We need a robot that sorts panels in furniture plants: a six-axis arm on its own floor pedestal, with a gripper. It takes boards lying flat on a conveyor, turns them on edge and slides them into storage racks. Boards go up to 2,500 × 1,000 mm, 18 to 25 mm thick and 42 kg, and we want one stored every 10 seconds. The slots are hardly wider than the board, and only the last 160 mm of it stays outside the rack. Rate the wrist for 150 kg including the gripper, at 3.2 m reach from the turning axis to the wrist, because heavier boards will come.

The plants run the machines themselves, two or three shifts in wood dust, and pay for every repair. A dead motor has to come out without taking the arm's joints apart. If air or power fails, the board stays gripped and the arm stays up, and on Monday morning the robot still knows where it is. There's a patch of floor 2.7 × 2.7 m. The foot of the arm has to stand at least 700 mm up, above the conveyor guards. The site's fork truck lifts 2.5 t, and everything including the pedestal has to stay under that. The control cabinet exists: it gives 480 V three-phase to the motors, 24 V and a serial link. The plant has 6 bar air. Keep the tool face to ISO 9409-1 with the 160 mm circle and M12 threads, so that other tools fit.

We'll build about 300 a year. It's a mid-priced machine, so spend where it saves the customer downtime and nowhere else. We're a heavy machine shop. We can't grind gear teeth, and 300 a year won't pay for permanent moulds.

**Design reasoning**

**What the work asks of the arm**

A board held by its long edge has its centre 500 mm out. Three load cases follow.

- Gripper: a level 42 kg board pries with about 412 N × 0.49 m ≈ 200 Nm.
- Wrist: the board's centre lies 838 mm ahead of the wrist centre, so 42 × 9.81 × 0.838 = 345 Nm. The 30 kg gripper adds about 100 Nm.
- Shoulder: 150 kg with its centre 0.3 m past the wrist, at full reach, gives 150 × 9.81 × 3.18 = 4.7 kNm. The moving links, estimated at 620 kg, add about 8.2 kNm.

For an emergency stop I allow a tilting moment of 37 kNm at the foot, an estimate to be tested.

**Choices that set the layout**

| Question | Chosen | Alternative | Why it loses |
|---|---|---|---|
| Holding the board | six clamps on one edge | suction along that edge | a 160 mm strip must pull about 412 × 0.49 / 0.11 = 1.8 kN on dusty boards, and lets go with the vacuum |
| Carrying the arm's weight | spring balancer | counterweight on a 0.8 m tail | 8.4 kNm needs 1,070 kg, which takes the machine past 2.5 t |
| Pedestal | welded tube with legs | concrete block of the same 910 × 780 × 800 mm | 1,360 kg makes 2,670 kg in all |
| Air across axis 6 | rotary union | twelve hoses wound round the wrist | they would twist over ±360° |

**Reach and balance**

The shoulder lies 320 mm ahead of axis 1. The lower arm is 1,280 mm long, and elbow to wrist centre is √(1,592.5² + 200²) = 1,605 mm. With the lower arm at its 85° limit, reach is 320 + 1,275 + 1,605 = 3,200 mm.

Four nested springs pull a 205 mm crank through a rod. Their rate is 76 N/mm, and the force rises from 25.6 kN with the arm upright to 42.0 kN at 85°. There the lever is 201 mm, so they carry 8.4 kNm of the 12.9. The worst remainder comes near 45°, where the springs are less compressed: an estimated 5.4 kNm. With 5.9 kN less pull they would leave 6.4 kNm there, more than the 6.0 that axis 2 can hold all day.

At 85° the wire bears up to 1,020 MPa. Pressed solid it bears 980 MPa, reckoned without the coil's curvature, against the usual limit of 0.56 × 1,800 = 1,008. A board's cycle, with the lower arm between -25° and 35°, swings the stress by only 110 MPa. A full swing to 85° changes it by up to 480 MPa, and the springs' life at that has to be tested. With an empty gripper the springs outpull the weight most when the lower arm is at 85° and the upper arm is folded back under it: 8.4 - 6.6 + 2.3 = 4.1 kNm, which axis 2 can hold.

**Torque, axis by axis**

| Axis | Steady need, Nm | Motor × ratio, before losses | Rated / peak, Nm |
|---|---|---|---|
| 1 | none, only acceleration | 32 × 199 = 6,380 | 3,100 / 7,800 |
| 2 | 4,500 at 85°, about 5,400 near 45° | 32 × 236 = 7,550 | 6,000 / 15,000 |
| 3 | about 4,800 with 150 kg | 32 × 236 = 7,550 | 4,900 / 12,000 |
| 4, 5 | about 450 with a 42 kg board | 15 × 79 = 1,190; 15 × 151 = 2,270 | 1,135 / 2,400; 1,135 / 2,600 |
| 6 | near zero from a centred board | 5.7 × 121 = 690 | 570 / 1,500 |

Axis 6 needs so little because the beam hangs 22 mm below it, which puts the board's mid-plane within 3 mm of the axis.

Axes 1, 2, 3, 5 and 6 use bought cycloidal reducers, whose own bearings carry the next link; axis 5 adds a support bearing in the opposite cheek of the wrist. Axis 4 has to stay hollow for cables, so it gets two spur stages (14:136 and 14:114) and a tube in two taper roller bearings. We can't grind flanks, so the teeth stay as hobbed and hardened, with 0.16 mm of play per mesh.

The lower arm's closed shaft is about 213 × 264 mm with 9 mm walls, 300 mm above the shoulder. Peak drive torque plus balancer, 23 kNm, stresses it to about 42 MPa.

**A gripper that stays outside the slot**

Each jaw reaches 138 mm over the board. A 50 mm cylinder at 6 bar lifts a padded foot, guided by two rods, through 40 mm. Six clamps at 1,100 N, over the 94 mm between the pads' rear edge and the foot's front edge, hold 6,600 × 0.094 = 620 Nm. A piloted check valve on each cylinder traps the air if a hose or the supply fails.

**A pedestal inside 2.7 m**

The machine's weight resists tipping with only 2,060 × 9.81 × 1.15 = 23 kNm against 37, so it is anchored. Eight braced legs put opposite pads at least 1.89 m apart. Uplift is then at most 37 / 1.89 = 20 kN over two pads and ten M20 anchors.

**Pieces, materials and processes**

| Family | Material | Process and what it asks |
|---|---|---|
| Base, frame, lower arm, arm housing, wrist fork, tilt housing, balancer housing, rod eye | ductile iron | sand cast, milled; draft, 3 mm stock on most machined faces, holes for clamping in all but the rod eye |
| Arm tube | ductile iron | sand cast, turned; bearing seats ground |
| Gear cover, wrist lids, motor cap, board box | aluminium A356 | sand cast, joint faces milled |
| Gears and pinions | 16MnCr5 | turned, hobbed, case hardened; bores and journals ground, room for the hob to run out |
| Shafts, rod, tool disc | 42CrMo4 | turned; the rod ground and chromed |
| Centre tube, stop pin, piston, guide sleeve, trunnion, spacers | C45 | turned; the centre tube's seal track hardened and ground |
| Springs | 54SiCr6 wire, 1,800 MPa | coiled, ends ground, peened, preset |
| Pedestal | S235 | sawn tube and cut plate, welded; shims faced afterwards |
| Covers, brackets, torque stay | S235 | laser cut; only the stay is bent |
| Gripper beam, jaws, feet | aluminium 6061-T6 | beam routed from plate; jaws and feet cut from extrusions |

Sand patterns and laser programs suit 300 a year. Two extrusion profiles are the gripper's only shaped tooling apart from cutting dies for rubber.

Motors with brakes and resolvers, reducers, bearings, seals, cylinders, valve terminal and rotary union are bought.

**Cables, hoses and dust**

The trunk rises through a 100 mm bore in axis 1. It has 990 mm between clamps, so ±170° twists each cable about 170° per metre. It then runs inside the lower arm and arches over the elbow; only the cables of motors 5 and 6 go on through the hollow axis 4. A 2,450 mm hose loop ends on the union's stator, which a steel stay holds against 20 Nm of seal drag. The loop therefore follows only axes 4 and 5.

The resolver board, brake board and battery sit in a gasketed box on the frame. The battery keeps the turn count with the supply off. Six buttons release the brakes one at a time.

**Building it and repairing it**

1. Weld the pedestal, face its shims to one plane, and anchor it.
2. Join base, axis 1 reducer and frame on the bench, then bolt them down.
3. Add the axis 2 reducer, lower arm, arm housing and wrist.
4. Slide in motors 1 to 4 with their pinions.
5. Close the balancer in a press and pin it to the arm.
6. Fit union, gripper, harness, boards and covers.

Motors 1 to 4 each come out after one plug and four screws, once the arm is propped, since the brake goes with the motor, and the oil is drained below the shaft. For motor 2 the lower arm is also strapped down, because the balancer's springs can lift it when the gripper is empty. The wrist's cables hang behind motors 3 and 4 and are pushed aside for them. Motor 6 lies under a cap and clears the fork with the hand turned. Motor 5 is slower: both wrist lids come off and its pinion is pulled first. No arm joint is opened for any of them.

**Check against the brief**

| Target | Verdict |
|---|---|
| Boards 18 to 25 mm, 42 kg | met: 40 mm opening, 620 Nm against about 200 |
| Boards taken flat from the conveyor | not shown: the long edge has to overhang the conveyor by at least 110 mm, with 270 mm free below the board for the cylinders and about 500 mm for their hoses. The buyer has to say whether the conveyor allows that |
| At most 160 mm of board outside the slot | met for the board itself: 138 mm; room beside boards already stored is to be tested |
| One board in 10 s | to be tested; the planned moves add up to 7.4 s, but take the board 1.76 m above the floor and have to be reckoned again for the conveyor's height |
| Reach 3.2 m | met: 3,200 mm |
| 150 kg over the whole range | not shown yet. On the estimated weights axis 2 needs about 5,400 Nm near 45° against 6,000 rated, which keeps a tenth free for errors in those weights. Axis 3 needs about 4,800 of 4,900 and is at the edge of its rating, so the links beyond it have to be weighed before release at 150 kg, and lightened if they ask more; both stay far below peak |
| Floor 2.7 × 2.7 m | met: 2,426 × 2,296 mm over the pads |
| Foot at least 700 mm up | met: 815 mm |
| Under 2.5 t | met: 2,060 kg, with pedestal and gripper estimated |
| ISO 9409-1 tool face; 480 V, 24 V, serial link, 6 bar | met: eleven M12 threads and a dowel on the 160 mm circle; 480 V motors, 24 V boards and valves, clamps reckoned at 6 bar. The link is RS-485, to be confirmed for the cabinet |
| Board and arm held on failure, position kept | provided by check valves, brakes and battery; to be tested, once the supplier has confirmed the brakes' holding torque: axis 2 asks 5,400 / 236 = 23 Nm at its motor |
| Wood dust, two or three shifts | to be tested; the life of reducers and bearings has to be worked out before release |
| Motors out without opening joints | met |
| 300 a year, no gear grinding or permanent moulds | met |
| Mid price | not costed |

The model doesn't have a fence round the cell.

These weak spots remain:

- A 120 kg board 1 m wide asks about 580 of the clamps' 620 Nm and about 1,090 of the wrist's 1,135 Nm. Its centre lies further out than the 0.3 m I rated for, which adds about 640 Nm at axes 2 and 3. With the arm stretched out, that puts axis 3 past its rated torque and axis 2 right at it, with nothing to spare. The controller has to be given each board's weight and width, carry such a board slowly and keep the arm drawn in, so that both axes stay within their ratings; none of this is in the model yet. Whether the heavier boards to come can do with that shorter reach is a question for the buyer. A hard stop could still prise such a board out of the jaws and drop it on someone, so before release the cell needs a fence that keeps people out and a thrown board in. That need is missed so far: the fence's line, its openings for conveyor and racks, a gate that stops the drives, and panels that hold a thrown 120 kg board have to be worked out for each plant.
- Axis 4 has about 4 arcmin of play in its last mesh, roughly 1.4 mm at the end of a 2.5 m board. Entry into the slots has to be tried.
- Stored boards stand 138 mm out of the rack, and the clamps take up about 35 mm on one side of the next board and 270 mm on the other. The rack has to be filled from one side, with at least 35 mm between boards.
- The beam can touch the wrist fork at steep tilts, so the controller has to compare their outlines before each move and refuse one that would bring them together. That check has still to be written.
- The axis 1 reducer's bearings have to be confirmed with the supplier for 37 kNm.

design.py (build123d, millimetres) builds the pieces and their assembly, and ends with product, the parts list, where each made piece names the folder of its shop programs. Its other words: bodies: what moves as one, the first standing still; joins: how the copies of a body hold; joints: a tree, each at 0 in the pose drawn; stops: copies that meet at the end of a range; loops: pins that close a linkage; couples: gears, screws, belts and cables; springs: their two ends; order: each copy with the way it comes from, and how far; show: about six seconds of the product at work; stands: false if it is held, hung or bolted down; mounted: what a wall, door or bench holds; yearly: how many are made in a year; spec: the ratings, loads, sizes and flows of such a product; drives: what moves each axis; tools: tool points with their payload; harnesses: wires and cables with their ends, holds and runs, cut to length. Part 1 of 5:

FILE: design.py
"""Six-axis panel sorting robot, 150 kg at 3.2 m, on its pedestal, with a gripper of six edge clamps."""
import math
from bisect import bisect
from functools import cache, partial
from itertools import accumulate
from typing import NamedTuple

from build123d import *


# ---------------------------------------------------------------- axes
SHOULDER = (320, 780)  # axis 2: forward of axis 1, above the mounting face
LOWER_ARM = 1280
ELBOW = (0, LOWER_ARM)
ELBOW_OFFSET = 200
BARREL = (0, ELBOW_OFFSET)  # axis 4 in the arm housing
UPPER_ARM = 1592.5
FLANGE = 200  # wrist centre to tool face
POSE = {1: 0, 2: -19, 3: 56.5, 4: 0, 5: -37.5, 6: 0}
RANGE = {1: (-170, 170), 2: (-65, 85), 3: (-180, 70), 4: (-300, 300), 5: (-130, 130), 6: (-360, 360)}
SPEED = {1: 100, 2: 90, 3: 90, 4: 170, 5: 120, 6: 190}

STOCK = 3  # on cast faces that are machined
OIL_JOINT, GASKET, SQUEEZED = 0.4, 1.6, 0.8  # gaps for the gaskets of gear cases and of the board cover, and their share of the free thickness
PITCH = {3: 0.5, 4: 0.7, 5: 0.8, 6: 1, 8: 1.25, 10: 1.5, 12: 1.75, 16: 2, 20: 2.5, 24: 3, 27: 2}
FINE = 1.5  # pitch of oil plugs and cylinder rods


def polar(radius, angle, centre=(0, 0)):
    return centre[0] + radius * math.cos(math.radians(angle)), centre[1] + radius * math.sin(math.radians(angle))


def circle(d, count, start=0, centre=(0, 0)):
    """Places on a bolt circle."""
    return [polar(d / 2, start + 360 * k / count, centre) for k in range(count)]


def corners(u, v, centre=(0, 0)):
    return [(centre[0] + a * u, centre[1] + b * v) for a, b in ((1, 1), (-1, 1), (-1, -1), (1, -1))]


def oblong(u0, u1, v0, v1, r):
    """The four corner circles of a rounded rectangle."""
    return [(u1 - r, v1 - r, r), (u0 + r, v1 - r, r), (u0 + r, v0 + r, r), (u1 - r, v0 + r, r)]


def inset(outline, by, shift=(0, 0)):
    return [(u + shift[0], v + shift[1], r - by) for u, v, r in outline]


# ---------------------------------------------------------------- drives
class Motor(NamedTuple):
    name: str
    flange: float
    plate: float
    body: float
    bevel: float
    length: float
    pilot: float
    bolts: float
    screw: int
    shaft: float
    shaft_length: float
    key: float
    torque: float  # rated, N m
    kg: float
    amps: float
    brake_amps: float


# At the axes' top speeds the motors turn 3540, 3030 and 3830 rpm at most, against 403, 422 and 377 V of their own.
LARGE = Motor("AC servo motor 6.7 kW 480 V 17 A, 32 Nm, 3800 rpm at most, with 24 V brake, resolver and shaft seal", 180, 15, 170, 35, 270, 130, 215, 10, 32, 44, 10, 32, 25, 17, 0.8)
MEDIUM = Motor("AC servo motor 3.9 kW 480 V 6.5 A, 15 Nm, 3200 rpm at most, with 24 V brake, resolver and shaft seal", 130, 14, 120, 28, 230, 95, 150, 8, 28, 33, 8, 15, 11, 6.5, 0.5)
SMALL = Motor("AC servo motor 1.8 kW 480 V 3.5 A, 5.7 Nm, 4400 rpm at most, with 24 V brake, resolver and shaft seal", 100, 12, 90, 24, 180, 70, 112, 8, 16, 30, 5, 5.7, 5.5, 3.5, 0.4)
MOTORS = {1: LARGE, 2: LARGE, 3: LARGE, 4: MEDIUM, 5: MEDIUM, 6: SMALL}


class Reducer(NamedTuple):
    name: str
    ratio: float
    flange: float
    flange_at: tuple  # its two faces, behind the output face
    body: float
    carrier: float
    length: float
    case_bolts: tuple  # circle, count, thread
    output_bolts: tuple
    sun: float
    cranks: float  # circle of the three eccentric shafts
    kg: float


REDUCERS = {
    1: Reducer("hollow cycloidal reducer 320C, 35.6:1, 3140 Nm", 35.6, 440, (80, 108), 376, 320, 125, (408, 16, 16), (270, 24, 12), 138, 226, 92),
    2: Reducer("cycloidal reducer 600N, 236:1, 6000 Nm", 236, 395, (21, 68), 336, 284, 150, (366, 24, 12), (220, 18, 16), 26, 150, 84),
    3: Reducer("cycloidal reducer 500N, 236:1, 4900 Nm", 236, 340, (22, 69), 286, 240, 104, (316, 30, 12), (186, 15, 16), 24, 126, 56),
    5: Reducer("cycloidal reducer 125N, 121:1, 1225 Nm", 121, 221, (48, 62), 186, 150, 70, (204, 16, 8), (90, 6, 12), 24, 68, 13.9),
    6: Reducer("cycloidal reducer 60N, 121:1, 600 Nm", 121, 184, (46, 63), 148, 116, 70, (167, 12, 8), (76, 12, 8), 20, 62, 8.9),
}


class Gear(NamedTuple):
    module: float
    teeth: int
    shift: float = 0

    @property
    def radius(self):
        return self.module * self.teeth / 2

    @property
    def tip(self):
        return self.module * (self.teeth + 2 + 2 * self.shift)


BACKLASH = 0.08  # on each tooth. With no gear grinder the flanks stay as hobbed and hardened, and this allows for their growth
PINION_1, CENTRE_GEAR = Gear(2.5, 20), Gear(2.5, 112)
# Axis 4, 79.1:1. At 1135 N m the flanks bear 1080 and 1130 MPa, or 1340 with a load factor of 1.4, of the 1500 that they endure.
PINION_4, LAY_WHEEL = Gear(1.25, 14, 0.4), Gear(1.25, 136, -0.4)
LAY_PINION, TUBE_WHEEL = Gear(2.5, 14, 0.4), Gear(2.5, 114, -0.4)
PINION_5, IDLER_5, WHEEL_5 = Gear(2, 64), Gear(2, 83), Gear(2, 80)


class Damper(NamedTuple):
    """A buffer beyond an end of an axis's range, which a lug on the neighbouring link meets."""
    size: tuple  # along the axis, radially, thick
    x: float
    radius: float
    lug: float  # half the lug's width
    screw: int
    sole: float

    @property
    def offset(self):
        return self.lug + self.size[2]

    @property
    def screws(self):
        return [(0, s * round(0.28 * self.size[1])) for s in (-1, 1)]


# A fully loaded arm that rests on its damper presses it with 5, 12 and 18 MPa
DAMPERS = {2: Damper((56, 64, 36), 96, 262, 22, 6, 5), 3: Damper((30, 70, 25), 205, 212, 22, 6, 5), 5: Damper((20, 36, 14), 92, 95, 60, 4, 4)}
OVERRUN = 2  # degrees from the end of the range to the damper
DAMPER_BRACKET = 65  # thickness behind a damper of axis 3


# ---------------------------------------------------------------- pedestal
TOP_PLATE = (910, 780, 40)
PEDESTAL_HIGH = 800
SHIM = 15
SEAT = PEDESTAL_HIGH + SHIM
TUBE, TUBE_WALL, TUBE_CORNER = 120, 5, 10
POST = ((TOP_PLATE[0] - TUBE) / 2, (TOP_PLATE[1] - TUBE) / 2)
LEG = 545  # beyond the post
PAD, PAD_FROM = (410, 330, 20), 348
ANCHORS = [(-55, -130), (-55, 130), (155, -130), (155, 0), (155, 130)]
BRACE_ANGLE, BRACE_TOE = 47, 450
GUSSET, CAP = (90, 105, 10), 5
POST_LENGTH = PEDESTAL_HIGH - TOP_PLATE[2] - PAD[2] - TUBE
RAIL_Z = PEDESTAL_HIGH - TOP_PLATE[2] - TUBE / 2
VALVES_X, VALVES_Z, VALVE_SCREWS = -360, 780, 160  # valve terminal on the top plate's rear edge

# ---------------------------------------------------------------- base
FOOT_HIGH = 45
FOOT_BOLTS = corners(318, 205) + corners(230, 335)
FOOT_SLEEVES = [(322, -252), (-322, 252)]
BASE_D, BASE_HIGH = 694, 196
BOX_HALF, BOX_REAR, BOX_HIGH, BOX_COVER = 283, -490, 187, 3
BOX_COVER_SCREWS = [(s * x, y) for x, y in ((120, -308), (262, -400), (225, -478), (75, -478)) for s in (1, -1)]
BOX_FRONT, BOX_FLOOR = -312, 12  # inside the connector box
EARTH_AT, EARTH_BAR, EARTH_PITCH, EARTH_SCREWS = (110, 140), (116, 14, 10), 10, circle(100, 2)
WINDOWS = [(-254, -86), (-46, 88), (126, 256)]
PLATE_Z, PLATE_SIZE = 104, (164, 152, 5)
BLANK_X, CONNECTOR_X = 21, 191
PLATE_SCREWS = corners(74, 60)
POWER_SOCKET, SIGNAL_SOCKET = (-28, 8), (32, -26)
SCALLOPS = [polar(293, -52.5 + 15 * k) for k in range(20)]  # seats for extra stops, every 15 degrees
STOP_AT, STOP_SEAT, STOP_SLEEVE = (0, -288), 272, (40, 56, 46)
BOTTOM_SCREWS = corners(100, 314)
OUTPUT_1 = 120  # height of the reducer's output face
WELL_FLOOR = 118  # 22 thick, for a tilting moment of 37 kN m

# ---------------------------------------------------------------- frame
FRAME_FOOT = OUTPUT_1 + REDUCERS[1].flange_at[1]
DECK = 400
GEAR_1 = (335, 360)  # heights of the teeth
CENTRE_BEARING, CENTRE_BEARING_AT = (140, 175, 18), 366  # over the centre gear
CENTRE_BEARING_TOP = CENTRE_BEARING_AT + CENTRE_BEARING[2]
MOTOR_1_ANGLE, MOTOR_1_SEAT = 238, 440
MOTOR_1_AT = polar(PINION_1.radius + CENTRE_GEAR.radius, MOTOR_1_ANGLE)
MOTOR_2_SEAT, OUTPUT_2 = -100, 128
RING_FACE = OUTPUT_2 - REDUCERS[2].flange_at[1]
HATCH_X, HATCH_AT, HATCH = -228, (212, 498), (230, 190, 3)  # board cover
HATCH_WINDOW, HATCH_CORNER = (HATCH[0] - 38, HATCH[1] - 38), 12
HATCH_SCREWS = corners(104, 84) + [(0, 84), (0, -84)]
GUARD, GUARD_SCREWS = 5, [p for p in HATCH_SCREWS if p[1] > 0]  # plate round the brake release buttons
BOARD, BRAKE_BOARD, BOARD_THICK, STANDOFF = (150, 70), (150, 50), 1.6, 12
BOARD_AT, BRAKE_BOARD_AT = (0, -31), (0, 39)
BUTTONS = [(-50 + 20 * k, 11) for k in range(6)]
BOX_ROOM, BOX_DEEP, BOX_WALL = (178, 138), 100, 6  # sealed box for boards and battery
GLAND_AT, GLAND_HOLE = (22, 20), 44
BATTERY_AT, BATTERY_SCREWS = (0, -44), [(-42, 0), (42, 0)]

# ---------------------------------------------------------------- balancer
BALANCER_X, PIVOT = 194, (-370, 670)
BALANCER_D, BALANCER_REAR, BALANCER_FRONT = 330, -85, 376
EAR_GAP, EAR = 192, 54  # half the cradle's gap; thickness of an ear
PIVOT_BEARING, PIVOT_RING_PROUD, PIVOT_SEAT = (50, 75, 35), 3.5, 46  # ISO 12240-1 GE50: its inner ring stands out of an outer ring 28 wide
CRANK = 205  # axis 2 to the rod eye
CRANK_ANGLE = math.degrees(math.atan2(PIVOT[1] - SHOULDER[1], PIVOT[0] - SHOULDER[0]))
EYE_AT = polar(CRANK, CRANK_ANGLE)
EYE_WIDE, EYE_NECK, EYE_SLOT = 46, 95, 56
SHORTEST = math.dist(PIVOT, SHOULDER) - CRANK  # pivot to eye with the lower arm upright
EYE_POSED = polar(CRANK, CRANK_ANGLE - POSE[2], SHOULDER)
DRAWN_OUT = math.dist(PIVOT, EYE_POSED) - SHORTEST
END_SCREWS = [polar(168, 90 * k + a) for k in range(4) for a in (-1, -23)]
END_OUTLINE = [(*p, 16) for p in END_SCREWS] + [(*polar(30, 90 * k + 33), 140) for k in range(4)]
PISTON_BACK, PISTON_SEAT, SPRING_SEAT, SEAT_STEP = BALANCER_REAR + 2, -58, 358, 5  # the inner spring's seats; each larger spring sits a step further back
# Together 76 N/mm: 25.6 kN with the lower arm upright, 42.0 kN at 85 degrees, where each bears 1020 MPa at most.
# They leave up to 5,400 N m to the drive of axis 2, near 45 degrees.
SPRINGS = {"Outer spring": (20, 296, 5.75, 1000), "Second spring": (20, 250, 6, 770),  # wire, outside, coils, free length
           "Third spring": (18, 204, 7, 675), "Inner spring": (15, 162, 9, 655)}
SPRING_SEATS = {name: (PISTON_SEAT - k * SEAT_STEP, SPRING_SEAT - k * SEAT_STEP) for name, k in zip(SPRINGS, (3, 2, 1, 0))}
SPRING_HANDS = dict(zip(SPRINGS, ("right", "left") * 2))
SPRING_WIRE = "54SiCr6 chrome-silicon wire, hardened and tempered to 1800 MPa"
SPRING_FITTED = round(SPRING_SEAT - PISTON_SEAT - DRAWN_OUT, 2)

# ---------------------------------------------------------------- lower arm: height, left, right, rear, front, fullness, parting
ARM_WAIST = -108  # its rear face passes the balancer's front rim when the arm leans back onto its damper
ARM_ROWS = [(-172, 168, 320, -172, 172, 5, 0), (70, 166, 344, -174, 174, 5, 0), (300, 165, 378, ARM_WAIST, 156, 4.5, 0), (620, 183, 402, -118, 140, 4.5, 0),
            (900, 202, 424, -116, 134, 4.5, 0), (1020, 222, 424, -126, 138, 4.5, 0), (1130, 250, 396, -148, 152, 4.5, 0), (1240, 252, 368, -168, 168, 5, 0),
            (1450, 252, 350, -170, 170, 5, 0)]
ARM_WALL, HUB_FLOOR = 9, 25
LUG_RIBS = [(160, 215, 230), (160, 215, 305), (200, 262, 1025), (200, 284, 1085)]  # foot, crest, height
ARM_BOSSES = [(157, 500), (162, 600), (172, 750)]  # for extra equipment: face, height
OUTPUT_3 = 244

# ---------------------------------------------------------------- arm housing and tube
MOTOR_3_SEAT = 80
DRUM_FACE = OUTPUT_3 - REDUCERS[3].flange_at[1]
TRAIN_ANGLE = 190
LAY_AT = polar(LAY_PINION.radius + TUBE_WHEEL.radius, TRAIN_ANGLE, BARREL)
MOTOR_4_AT = polar(PINION_4.radius + LAY_WHEEL.radius, TRAIN_ANGLE, LAY_AT)
MOTOR_4_SEAT, CASE_BACK, CASE_FACE, COVER_REAR, NOSE = -116, -143, -195, -282, 330
CASE_FLOOR, CASE_LAND = -155, 23
CASE_OUTLINE = inset([(0, -4, 184), (-292, 22, 56), (-272, -92, 76)], 0, BARREL)
COVER_CROWN = inset([(0, 0, 162), (-284, 18, 48), (-272, -76, 56)], 0, BARREL)
GEAR_ROOM = inset([(0, 0, 151), (-280, 14, 38), (-268, -74, 46)], 0, BARREL)
LAY_BEARING, LAY_BOSSES, LAY_FLOAT, LAY_SEAT = (20, 47, 18), (170, 247), 0.5, 30  # bosses of housing and cover, behind axis 3
LAY_ENDS = (LAY_BOSSES[0] - LAY_BEARING[2], LAY_BOSSES[1] + LAY_BEARING[2])
REAR_BEARING, FRONT_BEARING = (130, 180, 32), (150, 210, 38)
REAR_BEARING_AT, FRONT_BEARING_AT = -165, 272
PRELOAD_SHIM = 2  # chosen at assembly to preload the two bearings
TUBE_END, TUBE_BORE, TUBE_FLANGE, TUBE_FACE = -232, 92, 210, 655
TUBE_RING_AT = -200  # O-ring under the tube wheel
WHEEL_BOLTS, WHEEL_DOWEL = circle(112, 12), [polar(56, 15)]
WRIST_CIRCLE, WRIST_PILOT = 182, 140
WRIST_BOLTS, WRIST_DOWEL = circle(WRIST_CIRCLE, 12, 15), [(0, WRIST_CIRCLE / 2)]

# ---------------------------------------------------------------- wrist, from its centre: along, left, right, under, over, fullness, parting
WRIST_FACE = TUBE_FACE - UPPER_ARM
WRIST_ROWS = [(y, -w, w, -h, h, n, 0) for y, w, h, n in (
    (-915, 76, 76, 2), (-800, 73, 73, 2), (-640, 73, 73, 2), (-560, 84, 80, 2.2), (-490, 132, 100, 3), (-420, 170, 112, 4.5), (-340, 182, 119, 6),
    (-120, 183, 132, 6), (0, 183, 136, 6), (50, 182, 126, 6), (95, 176, 98, 6), (123, 166, 59, 6), (135, 154, 18, 6))]
GAP_HALF, GAP_DEEP, CHEEK, LID_CROWN = 105, 215, 140, 180
IDLER_AT = (-WHEEL_5.radius - IDLER_5.radius, 0)
MOTOR_5_AT = (IDLER_AT[0] - IDLER_5.radius - PINION_5.radius, 0)
MOTOR_5_SEAT, OUTPUT_5, GEAR_5 = 118, 74, (149, 163)
INPUT_END, INPUT_KEY = 19, 6  # where the reducer's input shaft carries its wheel
CHEEK_ROOM = [(0, 0, 112), (-330, 0, 86)]
LID_ROOM, LID_CEILING = [(0, 0, 116), (-330, 0, 87)], [(0, 0, 104), (-330, 0, 85)]
LID_SCREWS = [(y, s * z) for y, z in ((104, 60), (22, 119), (-80, 116), (-180, 108), (-280, 100), (-372, 92)) for s in (1, -1)] + [(-432, 0)]
LID_GASKET_OUTLINE = [(0, 0, 129), (-385, 16, 86), (-385, -16, 86)]
SUPPORT_BEARING, TRUNNION_SEAT, TRUNNION_BORE, TRUNNION_BOLTS = (90, 125, 18), -100, 56, circle(74, 6, 30)
TILT_REAR, MOTOR_6_SEAT, OUTPUT_6 = -62, 56, 175
TILT_FACE = OUTPUT_6 - REDUCERS[6].flange_at[1]
TILT_OUTLINE, TILT_ROOM = oblong(-98, 72, -84, 84, 24), oblong(-84, 56, -60, 60, 12)
CAP_SCREWS, CAP_SEAT, CAP_END = corners(55, 74, (-13, 0)), TILT_REAR - 9, -195

# ---------------------------------------------------------------- cable clamps
CLAMP_BORES = {"Trunk clamp": 44, "Hose clamp": 26, "Branch clamp": 20}
CLAMP_FOOT, CLAMP_WIDE = 5, 22

# ---------------------------------------------------------------- tool face to ISO 9409-1-160-11-M12, and gripper
TOOL_D, TOOL_PILOT = 200, 100
TOOL_DOWEL, *TOOL_BOLTS = circle(160, 12, -90)
# A rotary union takes the air across axis 6, so that the hose loop follows only axes 4 and 5. Levels lie ahead of the tool face
ADAPTER_D, ADAPTER, BEAM_AT = 184, 12, 100
UNION_D, UNION_HUB, UNION_COLLAR, UNION_PILOT, UNION_RING = 138, 108, 126, 50, (13, 79)
UNION_BOLTS, UNION_DOWEL = circle(84, 8, 22.5), [(0, 42)]
INLET_BLOCK, INLET_FACE, INLETS, OUTLET_FACE, OUTLET_AT, PORT_PITCH = (27, 56), -96, {"shut": 34, "open": 49}, 60, 88, 11
STAY_ANGLE, STAY_RADIUS, STAY_THICK, STAY_WIDE, STAY_SCREW = 150, 103, 6, 26, 42
HOSE_ARM, HOSE_ARM_SCREWS = 6, [(-83, -24), (-83, 30)]
BEAM, BEAM_DROP = (1070, 168, 16), 22  # its centre line lies under axis 6
CLAMP_PITCH = 139
CLAMPS = [s * (192 + CLAMP_PITCH * k) for s, k in ((-1, 2), (-1, 1), (-1, 0), (1, 0), (1, 1), (1, 2))]
JAW_WIDE, JAW_DEEP, JAW_POST, ROD_Y = 132, 160, 22, 95
JAW_UNDER, SOLE, THROAT, JAW_TOP = -81, -61, 38, 68  # heights over the beam's centre line
JAW_SCREWS, SOLE_SCREWS, SIGHT_HOLES = corners(60, 33), circle(100, 2, 0, (0, -71)), circle(60, 2, 0, (0, 7))
CYLINDER_BORE, CYLINDER_WIDE, CYLINDER_PILOT, CYLINDER_STROKE, TIE_RODS = 50, 64, 40, 60, corners(23.25, 23.25)  # ISO 15552
CYLINDER_BOLTS, GUIDES, GUIDE, STROKE = [(u, ROD_Y + v) for u, v in TIE_RODS], circle(100, 2), (12, 90), 40


# ================================================================ features
# A feature lies along the axis "X", "Y" or "Z", between two levels on it; "at" gives its other two coordinates, in the order x, y, z.
CENTRE = ((0, 0),)
CUT = Mode.SUBTRACT


def point(axis, level, at=(0, 0)):
    place = list(at)
    place.insert("XYZ".index(axis), level)
    return Vector(*place)


def plane(axis, level):
    return {"X": Plane.YZ.offset(level), "Y": Plane.XZ.offset(-level), "Z": Plane.XY.offset(level)}[axis]


def facing(way, level, at=(0, 0), turn=0):
    """A place whose z points along way, such as "-Y"."""
    axis, sign = way[1], int(way[0] + "1")
    return Plane(point(axis, level, at), point(axis, 0, polar(1, turn)), point(axis, sign)).location


def hull(outline):
    """The face inside a taut band round the circles (u, v, radius)."""
    if len(outline) == 1:
        return Face(Wire.make_circle(outline[0][2], Plane(outline[0][:2])))
    mu, mv = (sum(c[k] for c in outline) / len(outline) for k in (0, 1))
    ring = sorted(outline, key=lambda c: math.atan2(c[1] - mv, c[0] - mu))
    pairs = list(zip(ring, ring[1:] + ring[:1]))
    normals = [math.degrees(math.atan2(b[1] - a[1], b[0] - a[0]) - math.acos((a[2] - b[2]) / math.dist(a[:2], b[:2]))) for a, b in pairs]
    edges = []
    for (a, b), before, after in zip(pairs, normals[-1:] + normals, normals):
        middle = before + (after - before) % 360 / 2
        edges.append(Edge.make_three_point_arc(*(polar(a[2], t, a) for t in (before, middle, after))))
        edges.append(Edge.make_line(polar(a[2], after, a), polar(b[2], after, b)))
    return Face(Wire(edges))


def polygon(points):
    """The face inside the points; a third number rounds that corner."""
    spots, turns = [Vector(*p[:2]) for p in points], []
    for p, before, here, after in zip(points, spots[-1:] + spots, spots, spots[1:] + spots):
        if len(p) == 2:
            turns.append([here])
            continue
        u, v = (before - here).normalized(), (after - here).normalized()
        half = math.radians(u.get_angle(v)) / 2
        back = p[2] / math.tan(half)
        turns.append([here + u * back, here + (u + v).normalized() * (p[2] / math.sin(half) - p[2]), here + v * back])
    arcs = [Edge.make_three_point_arc(*t) for t in turns if len(t) == 3]
    return Face(Wire([*(Edge.make_line(a[-1], b[0]) for a, b in zip(turns, turns[1:] + turns)), *arcs]))


def prism(axis, outline, a, b, edge=0, mode=Mode.ADD):
    """Extrudes a face, or the hull of circles, from level a to b; edge rounds both rims."""
    face = hull(outline) if isinstance(outline, list) else outline
    solid = Solid.extrude(plane(axis, a) * face, point(axis, b - a))
    if edge:
        rims = solid.edges().group_by(getattr(Axis, axis))
        solid = solid.fillet(edge, rims[0] + rims[-1])
    return add(solid, mode=mode)


def drafted(axis, outline, a, crown, b, edge=0, mode=Mode.ADD):
    """Lofts from an outline at level a to a smaller one at b, whose rim is rounded by edge."""
    solid = Solid.make_loft([(plane(axis, level) * hull(o)).outer_wire() for o, level in ((outline, a), (crown, b))], ruled=True)
    if edge:
        solid = solid.fillet(edge, solid.edges().group_by(getattr(Axis, axis))[-1 if b > a else 0])
    return add(solid, mode=mode)


def spun(axis, profile):
    """The solid of a profile of (diameter, level) or (diameter, level, corner radius)."""
    half = polygon([(p[0] / 2, *p[1:]) for p in profile])
    across = point(axis, 0, (1, 0))
    return Solid.revolve(Plane((0, 0, 0), across, across.cross(point(axis, 1))) * half, 360, getattr(Axis, axis))


def turned(axis, profile, at=CENTRE, mode=Mode.ADD):
    solid = spun(axis, profile)
    return add([Pos(point(axis, 0, p)) * solid for p in at], mode=mode)


def rod(axis, d, a, b, at=CENTRE, bore=0, mode=Mode.ADD):
    return turned(axis, [(bore, a), (d, a), (d, b), (bore, b)], at, mode)


class Seat(NamedTuple):
    """A milled round face or recess. With fit it is a bore H7 with a lead-in chamfer."""
    name: str
    axis: str
    d: float
    top: float
    floor: float
    at: tuple = CENTRE
    fit: bool = False


class Flat(NamedTuple):
    """A milled face or pocket inside the hull of circles."""
    name: str
    axis: str
    outline: list
    top: float
    floor: float


class Holes(NamedTuple):
    """Drilled, reamed or tapped holes, full size from top to floor."""
    name: str
    axis: str
    d: float
    top: float
    floor: float
    at: tuple = CENTRE
    kind: str = "drill"
    fine: bool = False

    @property
    def pitch(self):
        return FINE if self.fine else PITCH.get(self.d, 0)

    @property
    def drill(self):
        return {"ream": round(self.d - 0.2, 1), "tap": self.d - self.pitch}.get(self.kind, self.d)

    @property
    def drilled(self):
        """Depth to the drill's shoulder."""
        return abs(self.top - self.floor) + (2 * self.pitch if self.kind == "tap" else 0)


class Jigged(NamedTuple):
    """Tapped or reamed holes down the z of a place, drilled in a jig."""
    name: str
    place: Location
    d: float
    depth: float
    at: tuple = CENTRE
    fine: bool = False
    kind: str = "tap"

    @property
    def holes(self):
        return Holes(self.name, "Z", self.d, 0, -self.depth, self.at, self.kind, self.fine)


LEAD_IN, DRILL_POINT = 0.8, 0.3  # chamfer of a fitting bore; a 118 degree point's length in diameters
TIGHT = 0.02  # a housing's seat is so much under its bearing's outer ring


def swept(cut):
    """The solids that a machined feature takes away."""
    if isinstance(cut, Jigged):
        return [cut.place * solid for solid in swept(cut.holes)]
    down = math.copysign(1, cut.floor - cut.top)
    if isinstance(cut, Flat):
        return [Solid.extrude(plane(cut.axis, cut.top) * hull(cut.outline), point(cut.axis, cut.floor - cut.top))]
    if isinstance(cut, Seat):
        mouth = [(cut.d + 2 * LEAD_IN, cut.top), (cut.d, cut.top + down * LEAD_IN)] if cut.fit else [(cut.d, cut.top)]
        profile = [*mouth, (cut.d, cut.floor), (0, cut.floor)]
    else:
        end = cut.top + down * cut.drilled
        pilot = [(cut.drill, cut.floor), (cut.drill, end)] if cut.kind == "tap" else []
        profile = [(cut.d, cut.top), (cut.d, cut.floor), *pilot, (0, end + down * DRILL_POINT * cut.drill)]
    solid = spun(cut.axis, [(0, cut.top), *profile])
    return [Pos(point(cut.axis, 0, p)) * solid for p in cut.at]


def machine(cuts):
    """Takes the machined features off the part in hand."""
    if cuts:
        add([solid for cut in cuts for solid in swept(cut)], mode=CUT)


class Turning(NamedTuple):
    """A turned piece along z: steps of (diameter, from, to) outside and inside, each corner chamfered by edge, unless in a drilled hole."""
    outside: list
    inside: list = ()
    edge: float = 0.5
    drilled: bool = False
    root: float = 0  # radius where the outside steps down
    bevel: float = 0  # a larger chamfer over that radius

    def side(self, steps, out):
        """The points (diameter, z) of the outside (out = 1) or the bore (out = -1)."""
        points = []
        for k, (d, a, b) in enumerate(steps):
            for z, other, way in ((a, k - 1, 1), (b, k + 1, -1)):
                rise = out * (d - steps[other][0]) / 2 if 0 <= other < len(steps) else math.inf
                c = self.bevel if self.bevel and out > 0 > way and 0 < rise < math.inf else min(self.edge, rise / 2)
                points += [(d - 2 * out * c, z), (d, z + way * c)][::way] if rise > 0 and d and (out > 0 or not self.drilled) else [(d, z)]
        return points

    @property
    def profile(self):
        bore = self.inside or [(0, self.outside[0][1], self.outside[-1][2])]
        hollow = [b[:2] for a, b in zip(self.outside, self.outside[1:]) if self.root and b[0] < a[0]]
        return [(*p, self.root) if p in hollow else p for p in self.side(self.outside, 1)] + self.side(bore, -1)[::-1]


def make_turned(turning, cuts=()):
    with BuildPart() as piece:
        turned("Z", turning.profile)
        machine(cuts)
    return piece.part


def make_plate(outline, thick, holes=(), windows=()):
    """A flat cut piece on z = 0; holes are (diameter, places)."""
    with BuildPart() as plate:
        prism("Z", outline, 0, thick)
        for d, places in holes:
            rod("Z", d, 0, thick, places, mode=CUT)
        for window in windows:
            prism("Z", window, 0, thick, mode=CUT)
    return plate.part


def centred(size, r, at=(0, 0)):
    return oblong(at[0] - size[0] / 2, at[0] + size[0] / 2, at[1] - size[1] / 2, at[1] + size[1] / 2, r)


def toothed(gear):
    """The face of a 20 degree involute gear with a tooth on +x."""
    pressure = math.radians(20)
    base, root, tip = gear.radius * math.cos(pressure), gear.tip / 2 - 2.25 * gear.module, gear.tip / 2
    thick = gear.module * (math.pi / 2 + 2 * gear.shift * math.tan(pressure)) - BACKLASH

    def half(r):
        roll = math.acos(min(base / r, 1))
        return math.degrees(thick / (2 * gear.radius) + math.tan(pressure) - pressure - math.tan(roll) + roll)

    radii, step, edges = (root, (root + tip) / 2, tip), 360 / gear.teeth, []
    for a in (k * step for k in range(gear.teeth)):
        edges += [Edge.make_three_point_arc(*(polar(r, a - half(r)) for r in radii)),
                  Edge.make_line(polar(tip, a - half(tip)), polar(tip, a + half(tip))),
                  Edge.make_three_point_arc(*(polar(r, a + half(r)) for r in radii[::-1])),
                  Edge.make_line(polar(root, a + half(root)), polar(root, a + step - half(root)))]
    return Face(Wire(edges))


def hob(gear, a, b):
    """Cuts the tooth gaps between the levels a and b."""
    prism("Z", Face(Wire.make_circle(gear.tip / 2 + 1), [toothed(gear).outer_wire()]), a, b, mode=CUT)


def keyway_top(d, key):
    """From the axis to the roof of a hub's keyway, DIN 6885."""
    return d / 2 + {5: 2.3, 6: 2.8, 8: 3.3, 10: 3.3}[key]


def keyway(d, key, a, b):
    top = keyway_top(d, key)
    prism("Z", polygon([(0, -key / 2), (top, -key / 2), (top, key / 2), (0, key / 2)]), a, b, mode=CUT)


def motor_seat(motor, axis, level, out, wall, at=(0, 0), turn=0):
    """Pilot bore and tapped holes for a motor that lies on the side out (1 or -1) of the level."""
    deep = 2.8 * motor.screw if wall > 30 else wall - 6
    return [Seat("motor pilot", axis, motor.pilot, level, level - out * wall, [at], True),
            Holes("motor screws", axis, motor.screw, level, level - out * deep, circle(motor.bolts, 4, 45 + turn, at), "tap")]


def case_bolts(number, centre=(0, 0)):
    d, count, _ = REDUCERS[number].case_bolts
    return circle(d, count, 180 / count, centre)


def output_bolts(number, centre=(0, 0)):
    d, count, _ = REDUCERS[number].output_bolts
    return circle(d, 3, 46, centre) + circle(d, 3, 74, centre) if number == 5 else circle(d, count, 0, centre)


def clamping(axis, at, *walls, d=8):
    """Holes by which a casting is screwed to the machine's table, through walls (from, to)"""
    return [Holes("clamping holes", axis, d, *wall, at) for wall in walls]


def oil_holes(places, depth):
    return [Jigged("oil plug", place, 12, depth, fine=True) for place in places]


def datum(axis, place, depth=10):
    """One of the two holes 8 H7 across a joint that its calibration gauge enters only at 0 degrees"""
    return Jigged(f"axis {axis} datum", place, 8, depth, kind="ream")


def dowel_slot(at, d, toward=(0, 0)):
    """A slot as wide as the dowel, in line with the pilot or dowel that locates the piece."""
    angle = math.degrees(math.atan2(at[1] - toward[1], at[0] - toward[0]))
    return [(*polar(s, angle, at), d / 2) for s in (-1, 1)]


def stop_angles(axis):
    """Where an axis meets its dampers, and which way it then turns."""
    return [(end + way * OVERRUN, way) for end, way in zip(RANGE[axis], (-1, 1))]


def damper_seats(axis, link, sense):
    """link: the place whose z points along the lug at 0 degrees; sense: how the lug turns about x."""
    damper = DAMPERS[axis]
    return [link * Rot(sense * angle, 0, 0) * facing("+Y" if sense * way > 0 else "-Y", -sense * way * damper.offset, (damper.x, damper.radius)) for angle, way in stop_angles(axis)]


DAMPER_SEATS = {2: damper_seats(2, Pos(0, *SHOULDER), -1), 3: damper_seats(3, Rot(180, 0, 0), 1), 5: damper_seats(5, Rot(-90, 0, 0), -1)}


def damper_holes(axis):
    damper = DAMPERS[axis]
    return [Jigged("damper screws", seat, damper.screw, 2 * damper.screw + 2, damper.screws) for seat in DAMPER_SEATS[axis]]


def clamp_screws(kind):
    return [(0, s * (CLAMP_BORES[kind] / 2 + 12)) for s in (-1, 1)]


def clamp_post(kind, place, high, mode=Mode.ADD):
    """A cast post under a cable clamp."""
    top = centred((CLAMP_WIDE + 2, CLAMP_BORES[kind] + 42), 8)
    with Locations(place):
        drafted("Z", inset(top, -2), -high, top, 0, mode=mode)


def clamp_holes(seats):
    return [Jigged("clamp screws", place, 6, 15, clamp_screws(kind)) for kind, place in seats.values()]


# ================================================================ sculpted bodies
def section(x, y0, y1, z0, z1, n, mid, slope, side):
    """The outline across X at x: y0 to y1 wide at height mid, z0 to z1 high. n: 2 an ellipse, 3 full, 6 nearly square; (above, below) if they differ. Both halves lean in from mid by slope, the draft."""
    y, half, edges = (y0 + y1) / 2, (y1 - y0) / 2, []
    for high, power in zip((z1 - mid, z0 - mid), n if isinstance(n, tuple) else (n, n)):
        if abs(high) < 1e-6:
            edges.append(Edge.make_line((x, y1, mid), (x, y0, mid)))
            continue
        lean = min(slope * abs(high), 0.6 * half)
        turns = [k * math.pi / 400 for k in range(401)]
        rise = [abs(math.sin(t)) ** (2 / power) if 0 < k < 400 else 0 for k, t in enumerate(turns)]
        fine = [Vector(x, y + (half - lean * r) * math.copysign(abs(math.cos(t)) ** (2 / power), math.cos(t)), mid + high * r) for t, r in zip(turns, rise)]
        run = [0, *accumulate((b - a).length for a, b in zip(fine, fine[1:]))]
        spots = [(bisect(run, s := run[-1] * k / 12) - 1, s) for k in range(1, 12)]
        points = [fine[0], *(fine[i] + (fine[i + 1] - fine[i]) * ((s - run[i]) / (run[i + 1] - run[i])) for i, s in spots), fine[-1]]
        ways = [Vector(0, -lean, way * high).normalized() * (run[-1] / 12) for way in (1, -1)]
        edges.append(Edge.make_spline(points, ways, parameters=list(range(13)), scale=False))
    return Wire([edges[side < 0], Edge.make_line((x, y0, mid), (x, y1, mid))] if side else edges)


def rounded(s, depth, how):
    """Rows that close the end s over depth: a "dome", a barrel about "y" or "z" (which narrows at its tip, for draft), or "flat" with an edge of that radius."""
    x, y0, y1, z0, z1, n, mid = s
    y, out = (y0 + y1) / 2, []
    for f in (0.12, 0.2, 0.3, 0.4, 0.5, 0.6, 0.7, 0.8, 0.87, 0.93, 0.97, 0.99, 1):
        fy, fz = {"dome": (f, f), "y": (1, f), "z": (f, 1 - (1 - f) ** 4 * 1.3), "flat": (1, 1)}[how]
        edge = abs(depth) * (1 - f) * (how == "flat")
        out.append((x + depth * (1 - math.sqrt(1 - f * f)), y + (y0 - y) * fy + edge, y + (y1 - y) * fy - edge, mid + (z0 - mid) * fz + edge, mid + (z1 - mid) * fz - edge, n, mid))
    return out


def even(rows):
    """Rows at even steps, on curves that pass through the given ones and never overshoot them: a loft through uneven sections bulges."""
    flat = [(*r[:5], *(r[5] if isinstance(r[5], tuple) else (r[5], r[5])), r[6]) for r in rows]
    steps = [math.hypot(b[0] - a[0], max(abs(v - u) for u, v in zip(a[1:5], b[1:5]))) for a, b in zip(flat, flat[1:])]
    rates = [[(v - u) / h for u, v in zip(a, b)] for a, b, h in zip(flat, flat[1:], steps)]
    slopes = [rates[0], *([2 * p * q / (p + q) if p * q > 0 else 0 for p, q in zip(a, b)] for a, b in zip(rates, rates[1:])), rates[-1]]
    out, count = [], min(max(round(sum(steps) / 15), 20), 40)
    for i in range(count):
        s, k = i * sum(steps) / (count - 1), 0
        while k < len(steps) - 1 and s > steps[k]:
            s, k = s - steps[k], k + 1
        t, h = s / steps[k], steps[k]
        r = [(1 + 2 * t) * (1 - t) ** 2 * a + t * (1 - t) ** 2 * h * p + t * t * (3 - 2 * t) * b + t * t * (t - 1) * h * q for a, b, p, q in zip(flat[k], flat[k + 1], slopes[k], slopes[k + 1])]
        out.append((*r[:5], (r[5], r[6]), r[7]))
    return out


def laid(rows, wall, start, end, past):
    rows = [(*r[:5], r[5] if len(r) > 5 else 2.5, r[6] if len(r) > 6 else (r[3] + r[4]) / 2) for r in rows]
    if wall:
        slope = lambda k, i: (rows[min(k + 1, len(rows) - 1)][i] - rows[max(k - 1, 0)][i]) / (rows[min(k + 1, len(rows) - 1)][0] - rows[max(k - 1, 0)][0])
        rows = [(r[0], *(r[i] + wall * math.hypot(1, slope(k, i)) * (1 if i % 2 else -1) for i in range(1, 5)), *r[5:]) for k, r in enumerate(rows)]
    for way, how in ((1, start), (-1, end)):
        first, rest = (rows[0], rows[1:]) if way > 0 else (rows[-1], rows[-2::-1])
        first = (first[0] + way * (wall if how else -past * bool(wall)), *first[1:])
        rows = ((rounded(first, way * max(how[0] - wall, 1), how[1]) if how else [first]) + rest)[::way]
    return even(rows)


def body(rows, wall=0.0, start=None, end=None, side=0, past=1.0, draft=1.5, at=Plane.XY):
    """A smooth solid along X through rows (x, y0, y1, z0, z1, n, mid); n and mid may be left off; mid = z0 (a flat bottom) is for solid bodies with square or dome ends only.
    start, end: (depth, "dome", "y", "z" or "flat") closes that end inside the first or last x, round or with an edge radius, and the next row lies further in than depth; None cuts it square and leaves it open.
    With wall: the room inside, which runs past an open end. side: 1 or -1 gives only what lies above or below mid; a room then reaches 1 past it, so that a half shell is the one less the other. at: where X, Y and Z lie."""
    rows = [(*r[:6], r[6] - side * bool(wall)) for r in laid(rows, wall, start, end, past)]
    near = [(rows[max(k - 1, 0)], rows[min(k + 1, len(rows) - 1)]) for k in range(len(rows))]
    steep = [min(math.hypot(1, max(abs(b[1] - a[1]), abs(b[2] - a[2])) / (b[0] - a[0])), 4) for a, b in near]
    return Solid.make_loft([at * section(*r, math.tan(math.radians(draft)) * s, side) for r, s in zip(rows, steep)])


# ================================================================ bought parts
@cache
def make_screw(m, length):
    """ISO 4762."""
    head, key = {3: (5.5, 2.5), 4: (7, 3), 5: (8.5, 4), 6: (10, 5), 8: (13, 6), 10: (16, 8), 12: (18, 10), 16: (24, 14)}[m]
    with BuildPart() as screw:
        turned("Z", [(0, -length), (m, -length), (m, 0), (head, 0), (head, 0.9 * m), (head - 0.2 * m, m), (0, m)])
        prism("Z", hexagon(key), 0.45 * m, m, mode=CUT)
    return screw.part


def hexagon(flats):
    return polygon(circle(flats / math.cos(math.radians(30)), 6))


def make_foot_bolt():
    with BuildPart() as bolt:
        rod("Z", 24, -100, 0)
        prism("Z", hexagon(36), 0, 15)
    return bolt.part


def make_anchor():
    with BuildPart() as anchor:
        rod("Z", 20, -PAD[2], 34)  # its length in the floor is left off
        rod("Z", 37, 0, 3)
        prism("Z", hexagon(30), 3, 21)
    return anchor.part


def make_oil_plug():
    with BuildPart() as plug:
        turned("Z", [(0, -12), (12, -12), (12, 0), (17, 0), (17, 3), (0, 3)])
        prism("Z", hexagon(6), -3, 3, mode=CUT)
    return plug.part


def make_taper_plug():
    with BuildPart() as plug:
        rod("Z", 12, -10, 0)  # its 1:16 taper is left off
        prism("Z", hexagon(6), -5, 0, mode=CUT)
    return plug.part


def make_ring(bore, d, wide):
    """A washer, bush, sleeve, dowel or cap."""
    return make_turned(Turning([(d, 0, wide)], [(bore, 0, wide)] if bore else ()))


def make_standoff():
    with BuildPart() as standoff:
        rod("Z", 4.2, 0, STANDOFF, bore=3)
    return standoff.part


def make_lip_seal(bore, d, wide):
    """DIN 3760."""
    with BuildPart() as seal:
        turned("Z", [(bore + 2, 0), (d, 0), (d, wide), (d - 4, wide), (d - 4, 2), (bore + 5, 2), (bore + 4, wide - 1), (bore, wide - 2)])
    return seal.part


def make_circlip():
    """DIN 472, as it lies in its groove."""
    d, eyes = CIRCLIP_GROOVE[0], [polar(21.5, angle) for angle in (-20, 20)]
    with BuildPart() as circlip:
        rod("Z", d, 0, CIRCLIP_THICK)
        rod("Z", d - 6.8, 0, CIRCLIP_THICK, [(1, 0)], mode=CUT)
        prism("Z", polygon([(0, 0), polar(d, -20), polar(d, 20)]), 0, CIRCLIP_THICK, mode=CUT)
        rod("Z", 6.2, 0, CIRCLIP_THICK, eyes)
        rod("Z", 2.5, 0, CIRCLIP_THICK, eyes, mode=CUT)
    return circlip.part


def make_o_ring(bore, cord):
    with BuildPart() as ring:
        Torus((bore + cord) / 2, cord / 2)
    return ring.part


def make_bearing_ring(size, outer, taper=False, proud=0):
    """One ring of a bearing, whose inner ring stands out by proud at each side; balls, rollers or the sphere are drawn as a band on the inner one"""
    bore, d, wide = size
    low, middle, high = (bore + (d - bore) * f for f in (0.3, 0.7, 0.8))
    if d < 55:
        split_at = bore + 0.32 * (d - bore)
        return make_turned(Turning([(d if outer else split_at, 0, wide)], [(split_at + PLAY if outer else bore, 0, wide)], 0.1))
    if taper:
        inner = [(bore, 0), (bore + 0.4 * (d - bore), 0), (high, 0.2 * wide), (bore + 0.55 * (d - bore), 0.9 * wide), (low, wide), (bore, wide)]
        race = [(d, 0.2 * wide), (high + 0.1, 0.2 * wide), (bore + 0.55 * (d - bore) + 0.1, 0.9 * wide), (bore + 0.6 * (d - bore), wide), (d, wide)]
    else:
        inner = [(bore, 0), (low, 0), (low, 0.2 * wide), (middle, 0.25 * wide), (high, 0.4 * wide), (high, 0.6 * wide), (middle, 0.75 * wide), (low, 0.8 * wide),
                 (low, wide), (bore, wide)]
        race = [(d, proud), (middle + 0.1, proud), *((v + 0.1, z) for v, z in inner[3:7]), (middle + 0.1, wide - proud), (d, wide - proud)]
    with BuildPart() as ring:
        turned("Z", race if outer else inner)
    return ring.part


# ---------------------------------------------------------------- servo motor: flange on z = 0, shaft along +z
SHOULDER_Z, PILOT_HIGH, CORD, MOTOR_CAP, PLAY = 10, 8, 2.5, 46, 0.1
MOTOR_SEALS, MOTOR_SEAL_WIDE = {LARGE: 52, MEDIUM: 47, SMALL: 32}, 7  # DIN 3760, in the pilot, the lip toward the gear oil


def motor_socket(motor):
    """The mouth of a motor's socket: on the cap's side of the large one, on the back of the medium one, and facing the trunnion's bore on the small one."""
    return {LARGE: facing("+X", motor.body / 2 + 8, (0, MOTOR_CAP / 2 - motor.length)), MEDIUM: facing("-Z", -motor.length - 4, (motor.body / 8, 0), 90),
            SMALL: facing("-X", -motor.body / 2 - 8, (0, -MOTOR_6_SEAT))}[motor]


def motor_inside(motor):
    """Bore, outside diameter and the two levels of what a motor's case holds."""
    journal, room, length = motor.shaft + 6, motor.body - 14, motor.length
    return {"stator": (0.58 * room + 1.5, room, -0.56 * length, -0.14 * length), "front bearing": (journal + PLAY, 2 * journal, -14, -2),
            "rear bearing": (journal + PLAY, 2 * journal, -0.6 * length - 12, -0.6 * length), "brake": (journal + 1, 0.8 * room, -0.82 * length, -0.69 * length),
            "resolver": (journal + 1, 0.6 * room, -0.94 * length, -0.86 * length)}


def make_motor_case(motor):
    def octagon(half, cut):
        return polygon([(*p, 4) for p in sorted(corners(half, half - cut) + corners(half - cut, half), key=lambda p: math.atan2(p[1], p[0]))])

    inside, seam = motor_inside(motor), MOTOR_CAP - motor.length
    with BuildPart() as case:
        prism("Z", centred((motor.flange, motor.flange), 13), -motor.plate, 0)
        prism("Z", octagon(motor.body / 2, motor.bevel), seam, -motor.plate)
        prism("Z", octagon(motor.body / 2 + 1, motor.bevel), -motor.length, seam, 2.5)
        with PolarLocations(0, 4):
            for side in (-1, 1):
                prism("Z", centred((5, 5), 1, (motor.body / 2, side * motor.body / 6)), seam + 4, -motor.plate - 20, mode=CUT)  # flutes
        rod("Z", motor.pilot - 0.04, 0, PILOT_HIGH)
        rod("Z", motor.pilot + 2, 2.8, 6.2, bore=motor.pilot - 4, mode=CUT)
        rod("Z", motor.screw + 1, -motor.plate, 0, circle(motor.bolts, 4, 45), mode=CUT)
        with Locations(motor_socket(motor)):
            prism("Z", centred((32, 32), 4), -9, 0)
        rod("Z", motor.shaft + 6 + PLAY, -0.97 * motor.length, PILOT_HIGH, mode=CUT)
        rod("Z", MOTOR_SEALS[motor], PILOT_HIGH - MOTOR_SEAL_WIDE, PILOT_HIGH, mode=CUT)
        rod("Z", inside["stator"][1] - 6, -0.6 * motor.length, -14, mode=CUT)
        for _, d, a, b in inside.values():
            rod("Z", d, a, b, mode=CUT)
    return case.part


def make_motor_part(motor, name):
    bore, d, a, b = motor_inside(motor)[name]
    with BuildPart() as part:
        rod("Z", d, a, b, bore=bore)
        if name == "stator":
            turned("Z", [(v, z, 3) for v, z in ((bore + 4, a - 6), (d - 10, a - 6), (d - 10, b + 8), (bore + 4, b + 8))])  # end windings
    return part.part


def key(d, wide, a, b, mode=Mode.ADD):
    top = keyway_top(d, wide) - 0.3
    prism("Z", polygon([(0, -wide / 2), (top, -wide / 2), (top, wide / 2), (0, wide / 2)]), a, b, mode=mode)


def make_motor_rotor(motor):
    bore, _, a, b = motor_inside(motor)["stator"]
    with BuildPart() as rotor:
        rod("Z", motor.shaft + 6, -0.95 * motor.length, SHOULDER_Z)
        rod("Z", motor.shaft + 14, -0.6 * motor.length + PLAY, -14 - PLAY)
        rod("Z", bore - 1.5, a, b)  # magnets
        rod("Z", motor.shaft + 0.02, SHOULDER_Z, motor.shaft_length)
        key(motor.shaft, motor.key, SHOULDER_Z + 2, motor.shaft_length - 4)
    return rotor.part


# ---------------------------------------------------------------- cycloidal reducer: output face on z = 0, the rest below; lobes, pins and teeth are not drawn
def reducer_levels(reducer):
    """Backs of the output flange, of the two discs and of the hold flange."""
    return [-round(f * reducer.length) for f in (0.36, 0.5, 0.64, 0.86)]


def reducer_posts(number):
    reducer = REDUCERS[number]
    ring = {1: (reducer.carrier + reducer.sun) / 2, 5: reducer.output_bolts[0]}.get(number, 0.725 * reducer.carrier)
    return 0.13 * reducer.carrier, circle(ring, 3, 46) + circle(ring, 3, 74)


def main_bearing_size(reducer):
    return 0.94 * reducer.carrier, (reducer.carrier + reducer.body) / 2 + 4, 0.15 * reducer.length


def ring_level(number):
    """The O-ring's place on the pilot that the casting holds."""
    front, back = REDUCERS[number].flange_at
    return 4 - front if number == 5 else -back - 4


FACE_RINGS = {1: 160, 5: 106}  # bores of the O-rings on the output faces of carriers that are open to their oil


def make_reducer_case(number):
    reducer = REDUCERS[number]
    (front, back), (_, seat, wide), levels = reducer.flange_at, main_bearing_size(reducer), reducer_levels(reducer)
    with BuildPart() as case:
        turned("Z", Turning([(reducer.body - 0.04, -reducer.length, -back), (reducer.flange, -back, -front), (reducer.body - 0.04, -front, -6)], edge=1).profile)
        rod("Z", reducer.carrier + 12, -reducer.length, 0, mode=CUT)
        rod("Z", reducer.body + 2, ring_level(number) - 1.7, ring_level(number) + 1.7, bore=reducer.body - 4, mode=CUT)
        for level in (levels[0], levels[2] - wide):
            rod("Z", seat, level, level + wide, mode=CUT)
        rod("Z", 1.1 * reducer.case_bolts[2], -back, -front, case_bolts(number), mode=CUT)
    return case.part


def make_reducer_carrier(number):
    reducer = REDUCERS[number]
    (bore, seat, wide), levels, (post, posts), thread = main_bearing_size(reducer), reducer_levels(reducer), reducer_posts(number), reducer.output_bolts[2]
    with BuildPart() as carrier:
        turned("Z", Turning([(reducer.carrier - 0.04, levels[0], 0)], edge=1).profile)
        rod("Z", post, levels[2], levels[0], posts)
        rod("Z", reducer.carrier, levels[3], levels[2])
        for level in (levels[0], levels[2] - wide):
            rod("Z", seat, level - PLAY / 2, level + wide + PLAY / 2, bore=bore - PLAY, mode=CUT)
        rod("Z", reducer.sun + PLAY, levels[3], 0 if number == 1 else -10, mode=CUT)
        rod("Z", 0.1 * reducer.carrier, levels[3], levels[0] + 4, circle(reducer.cranks, 3), mode=CUT)
        if number in (1, 5):
            rod("Z", reducer.sun + 8 + PLAY, -20 - PLAY, -12 + PLAY, mode=CUT)  # the input's own bearing
        if number in FACE_RINGS:
            rod("Z", FACE_RINGS[number] + 6.8, -2, 0, bore=FACE_RINGS[number], mode=CUT)
        if number == 5:
            rod("Z", 49.96, 0, 4)
            rod("Z", thread + 1, levels[3], 0, output_bolts(number), mode=CUT)
        else:
            rod("Z", thread, -2 * thread, 0, output_bolts(number), mode=CUT)
    return carrier.part


def make_main_bearing(number):
    return make_ring(*main_bearing_size(REDUCERS[number]))


def make_cycloid_disc(number):
    reducer = REDUCERS[number]
    levels, (post, posts) = reducer_levels(reducer), reducer_posts(number)
    thick = min(levels[0] - levels[1], levels[1] - levels[2])
    with BuildPart() as disc:
        rod("Z", reducer.carrier + 11, 3 * PLAY, thick - 3 * PLAY)
        for d, places in ((reducer.sun + 6, CENTRE), (post + 4, posts), (0.15 * reducer.carrier, circle(reducer.cranks, 3))):
            rod("Z", d, 0, thick, places, mode=CUT)
    return disc.part


def make_eccentric_shaft(number):
    """With its needle bearings and its spur gear."""
    reducer = REDUCERS[number]
    levels = reducer_levels(reducer)
    return make_turned(Turning([(reducer.cranks - reducer.sun - 0.4, -reducer.length, levels[3] - 1), (0.1 * reducer.carrier, levels[3] - 1, levels[2]),
                                (0.15 * reducer.carrier, levels[2], levels[0]), (0.1 * reducer.carrier, levels[0], levels[0] + 4)]))

def make_input_gear(number, reach):
    """In its motor's coordinates; reach is the distance from the motor's flange to the output face."""
    reducer, motor = REDUCERS[number], MOTORS[number]
    neck = motor.shaft_length + 10
    with BuildPart() as gear:
        turned("Z", Turning([(1.6 * motor.shaft, SHOULDER_Z, neck), (reducer.sun, neck, reach + reducer_levels(reducer)[3] + 6)]).profile)
        rod("Z", motor.shaft, SHOULDER_Z, motor.shaft_length + 2, mode=CUT)
        keyway(motor.shaft, motor.key, SHOULDER_Z, motor.shaft_length)
    return gear.part


def make_centre_gear():
    with BuildPart() as gear:
        rod("Z", REDUCERS[1].sun, OUTPUT_1 + 20, GEAR_1[0])
        rod("Z", REDUCERS[1].sun + 8, OUTPUT_1 + 12, OUTPUT_1 + 20)
        prism("Z", toothed(CENTRE_GEAR), *GEAR_1)
        turned("Z", Turning([(CENTRE_BEARING[0] + 8, GEAR_1[1] - 1, CENTRE_BEARING_AT - 0.5), (CENTRE_BEARING[0] + 0.02, CENTRE_BEARING_AT - 0.5, CENTRE_BEARING_TOP)]).profile)
        rod("Z", 122, 0, CENTRE_BEARING_TOP, mode=CUT)
    return gear.part


def make_input_shaft():
    with BuildPart() as shaft:
        turned("Z", Turning([(REDUCERS[5].sun, OUTPUT_5 + 10 + PLAY, GEAR_5[0] - 3), (INPUT_END + 0.02, GEAR_5[0] - 3, GEAR_5[1])]).profile)
        rod("Z", REDUCERS[5].sun + 8, OUTPUT_5 + 12, OUTPUT_5 + 20)
        key(INPUT_END, INPUT_KEY, GEAR_5[0] - 2, GEAR_5[1] - 1)
    return shaft.part


# ---------------------------------------------------------------- small bought units
def make_clamp(kind):
    """A rubber-lined saddle clamp; the cable runs along x."""
    bore = CLAMP_BORES[kind]
    with BuildPart() as clamp:
        prism("Z", centred((CLAMP_WIDE, bore + 38), 5), 0, CLAMP_FOOT)
        prism("X", [(0, clamp_high(kind), bore / 2 + 4), (-bore / 2, 4, 3), (bore / 2, 4, 3)], -CLAMP_WIDE / 2 + 1, CLAMP_WIDE / 2 - 1)
        rod("X", bore, -CLAMP_WIDE, CLAMP_WIDE, [(0, clamp_high(kind))], mode=CUT)
        rod("Z", 6.6, 0, CLAMP_FOOT, clamp_screws(kind), mode=CUT)
    return clamp.part


def clamp_high(kind):
    return CLAMP_BORES[kind] / 2 + CLAMP_FOOT + 1


def make_damper(axis):
    size, _, _, _, screw, sole = DAMPERS[axis]
    with BuildPart() as damper:
        drafted("Z", centred(size, 5), 0, inset(centred(size, 5), 1), size[2])
        rod("Z", 1.1 * screw, 0, sole, DAMPERS[axis].screws, mode=CUT)
        rod("Z", 1.5 * screw + 2, sole, size[2], DAMPERS[axis].screws, mode=CUT)
    return damper.part


def make_earth_bar():
    """Each way has a set screw of its own on top; the ways' bores are left off"""
    with BuildPart() as bar:
        prism("Z", centred(EARTH_BAR, 1), 0, EARTH_BAR[2])
        rod("Y", 6, 0, EARTH_BAR[1] / 2 + 3, [(EARTH_PITCH * (k - 3.5), EARTH_BAR[2] / 2) for k in range(8)])
        rod("Z", 6.6, 0, EARTH_BAR[2], EARTH_SCREWS, mode=CUT)
    return bar.part


def make_battery():
    with BuildPart() as battery:
        prism("Z", centred((98, 20), 6), 0, 3)
        prism("Z", centred((68, 36), 5), 0, 36, 3)
        rod("Z", 5.5, 0, 3, BATTERY_SCREWS, mode=CUT)
    return battery.part


def make_box_gland():
    """Its passages, one for each cable, are drawn as one bore"""
    return make_turned(Turning([(GLAND_HOLE + 8, -4, 0), (GLAND_HOLE + 3, 0, BOX_WALL), (GLAND_HOLE + 5, BOX_WALL, BOX_WALL + 3)], [(24, -4, BOX_WALL + 3)]))


def make_button_boot():
    with BuildPart() as boot:
        turned("Z", [(0, -4), (11, -4, 2), (14, 0), (10.25, 0), (10.25, HATCH[2]), (0, HATCH[2])])
    return boot.part


SOCKET_SCREWS = corners(16, 51.5, POWER_SOCKET)  # housing size 16B


def make_power_socket():
    with BuildPart() as socket:
        prism("Z", centred((43, 113), 5, POWER_SOCKET), 0, 4)
        prism("Z", centred((39, 89), 6, POWER_SOCKET), 4, 26)
        prism("Z", centred((34, 84), 4, POWER_SOCKET), -14, 0)
        rod("Z", 4.5, 0, 4, SOCKET_SCREWS, mode=CUT)
    return socket.part


def make_power_plug():
    x, y = POWER_SOCKET
    with BuildPart() as plug:
        prism("Z", centred((44, 94), 8, POWER_SOCKET), 14, 82, 2)
        prism("Z", centred((38.96, 88.96), 5.98, POWER_SOCKET), 4, 26, mode=CUT)  # grips the socket's seal
        rod("X", 10, x - 30, x + 30, [(y - 26, 33), (y + 26, 33)])  # latch pins
        rod("Y", 32, y - 70, y, [(x, 60)])  # gland
    return plug.part


SIGNAL_SCREWS = corners(14, 14, SIGNAL_SOCKET)


def make_signal_socket():
    with BuildPart() as socket:
        prism("Z", centred((36, 36), 4), 0, 3)
        turned("Z", [(0, -16), (20, -16), (20, 0), (22, 0), (22, 18), (0, 18)])
        rod("Z", 3.4, 0, 3, [(u - SIGNAL_SOCKET[0], v - SIGNAL_SOCKET[1]) for u, v in SIGNAL_SCREWS], mode=CUT)
    return socket.part


def make_signal_plug():
    return make_turned(Turning([(28, 6, 30), (24, 30, 56), (18, 56, 68)]), [Seat("coupling", "Z", 22, 6, 18)])


VALVE_DEEP, VALVE_ROW = 70, [23 * (k - 2.5) for k in range(len(CLAMPS))]


def make_valve_terminal():
    """On its back at z = 0; y is up."""
    with BuildPart() as terminal:
        prism("Z", oblong(-90, 90, -60, 12, 4), 0, 12)
        prism("Z", oblong(-70, 70, -60, -22, 3), 12, VALVE_DEEP)
        for x in VALVE_ROW:
            prism("Z", centred((20, 34), 2, (x, -7)), 12, VALVE_DEEP - 12)
            rod("Z", 13, VALVE_DEEP, VALVE_DEEP + 8, [(x, -32), (x, -50)])  # throttles
            rod("Z", 8, VALVE_DEEP - 12, VALVE_DEEP - 9, [(x, -4)])  # manual override
        rod("Z", 6.6, 0, 12, circle(VALVE_SCREWS, 2), mode=CUT)
    return terminal.part


CYLINDER_LONG, CYLINDER_CAP, ROD_END, ROD_THREAD, ROD_NUT = 106 + CYLINDER_STROKE, 30, 37, 32, 8  # ISO 15552, with an M16x1.5 rod end
PORTS = {"shut": (0, -CYLINDER_WIDE / 2 - 9, -CYLINDER_LONG - 8), "open": (0, -CYLINDER_WIDE / 2 - 28, -CYLINDER_CAP - 8)}  # mouths of the elbows, which point down
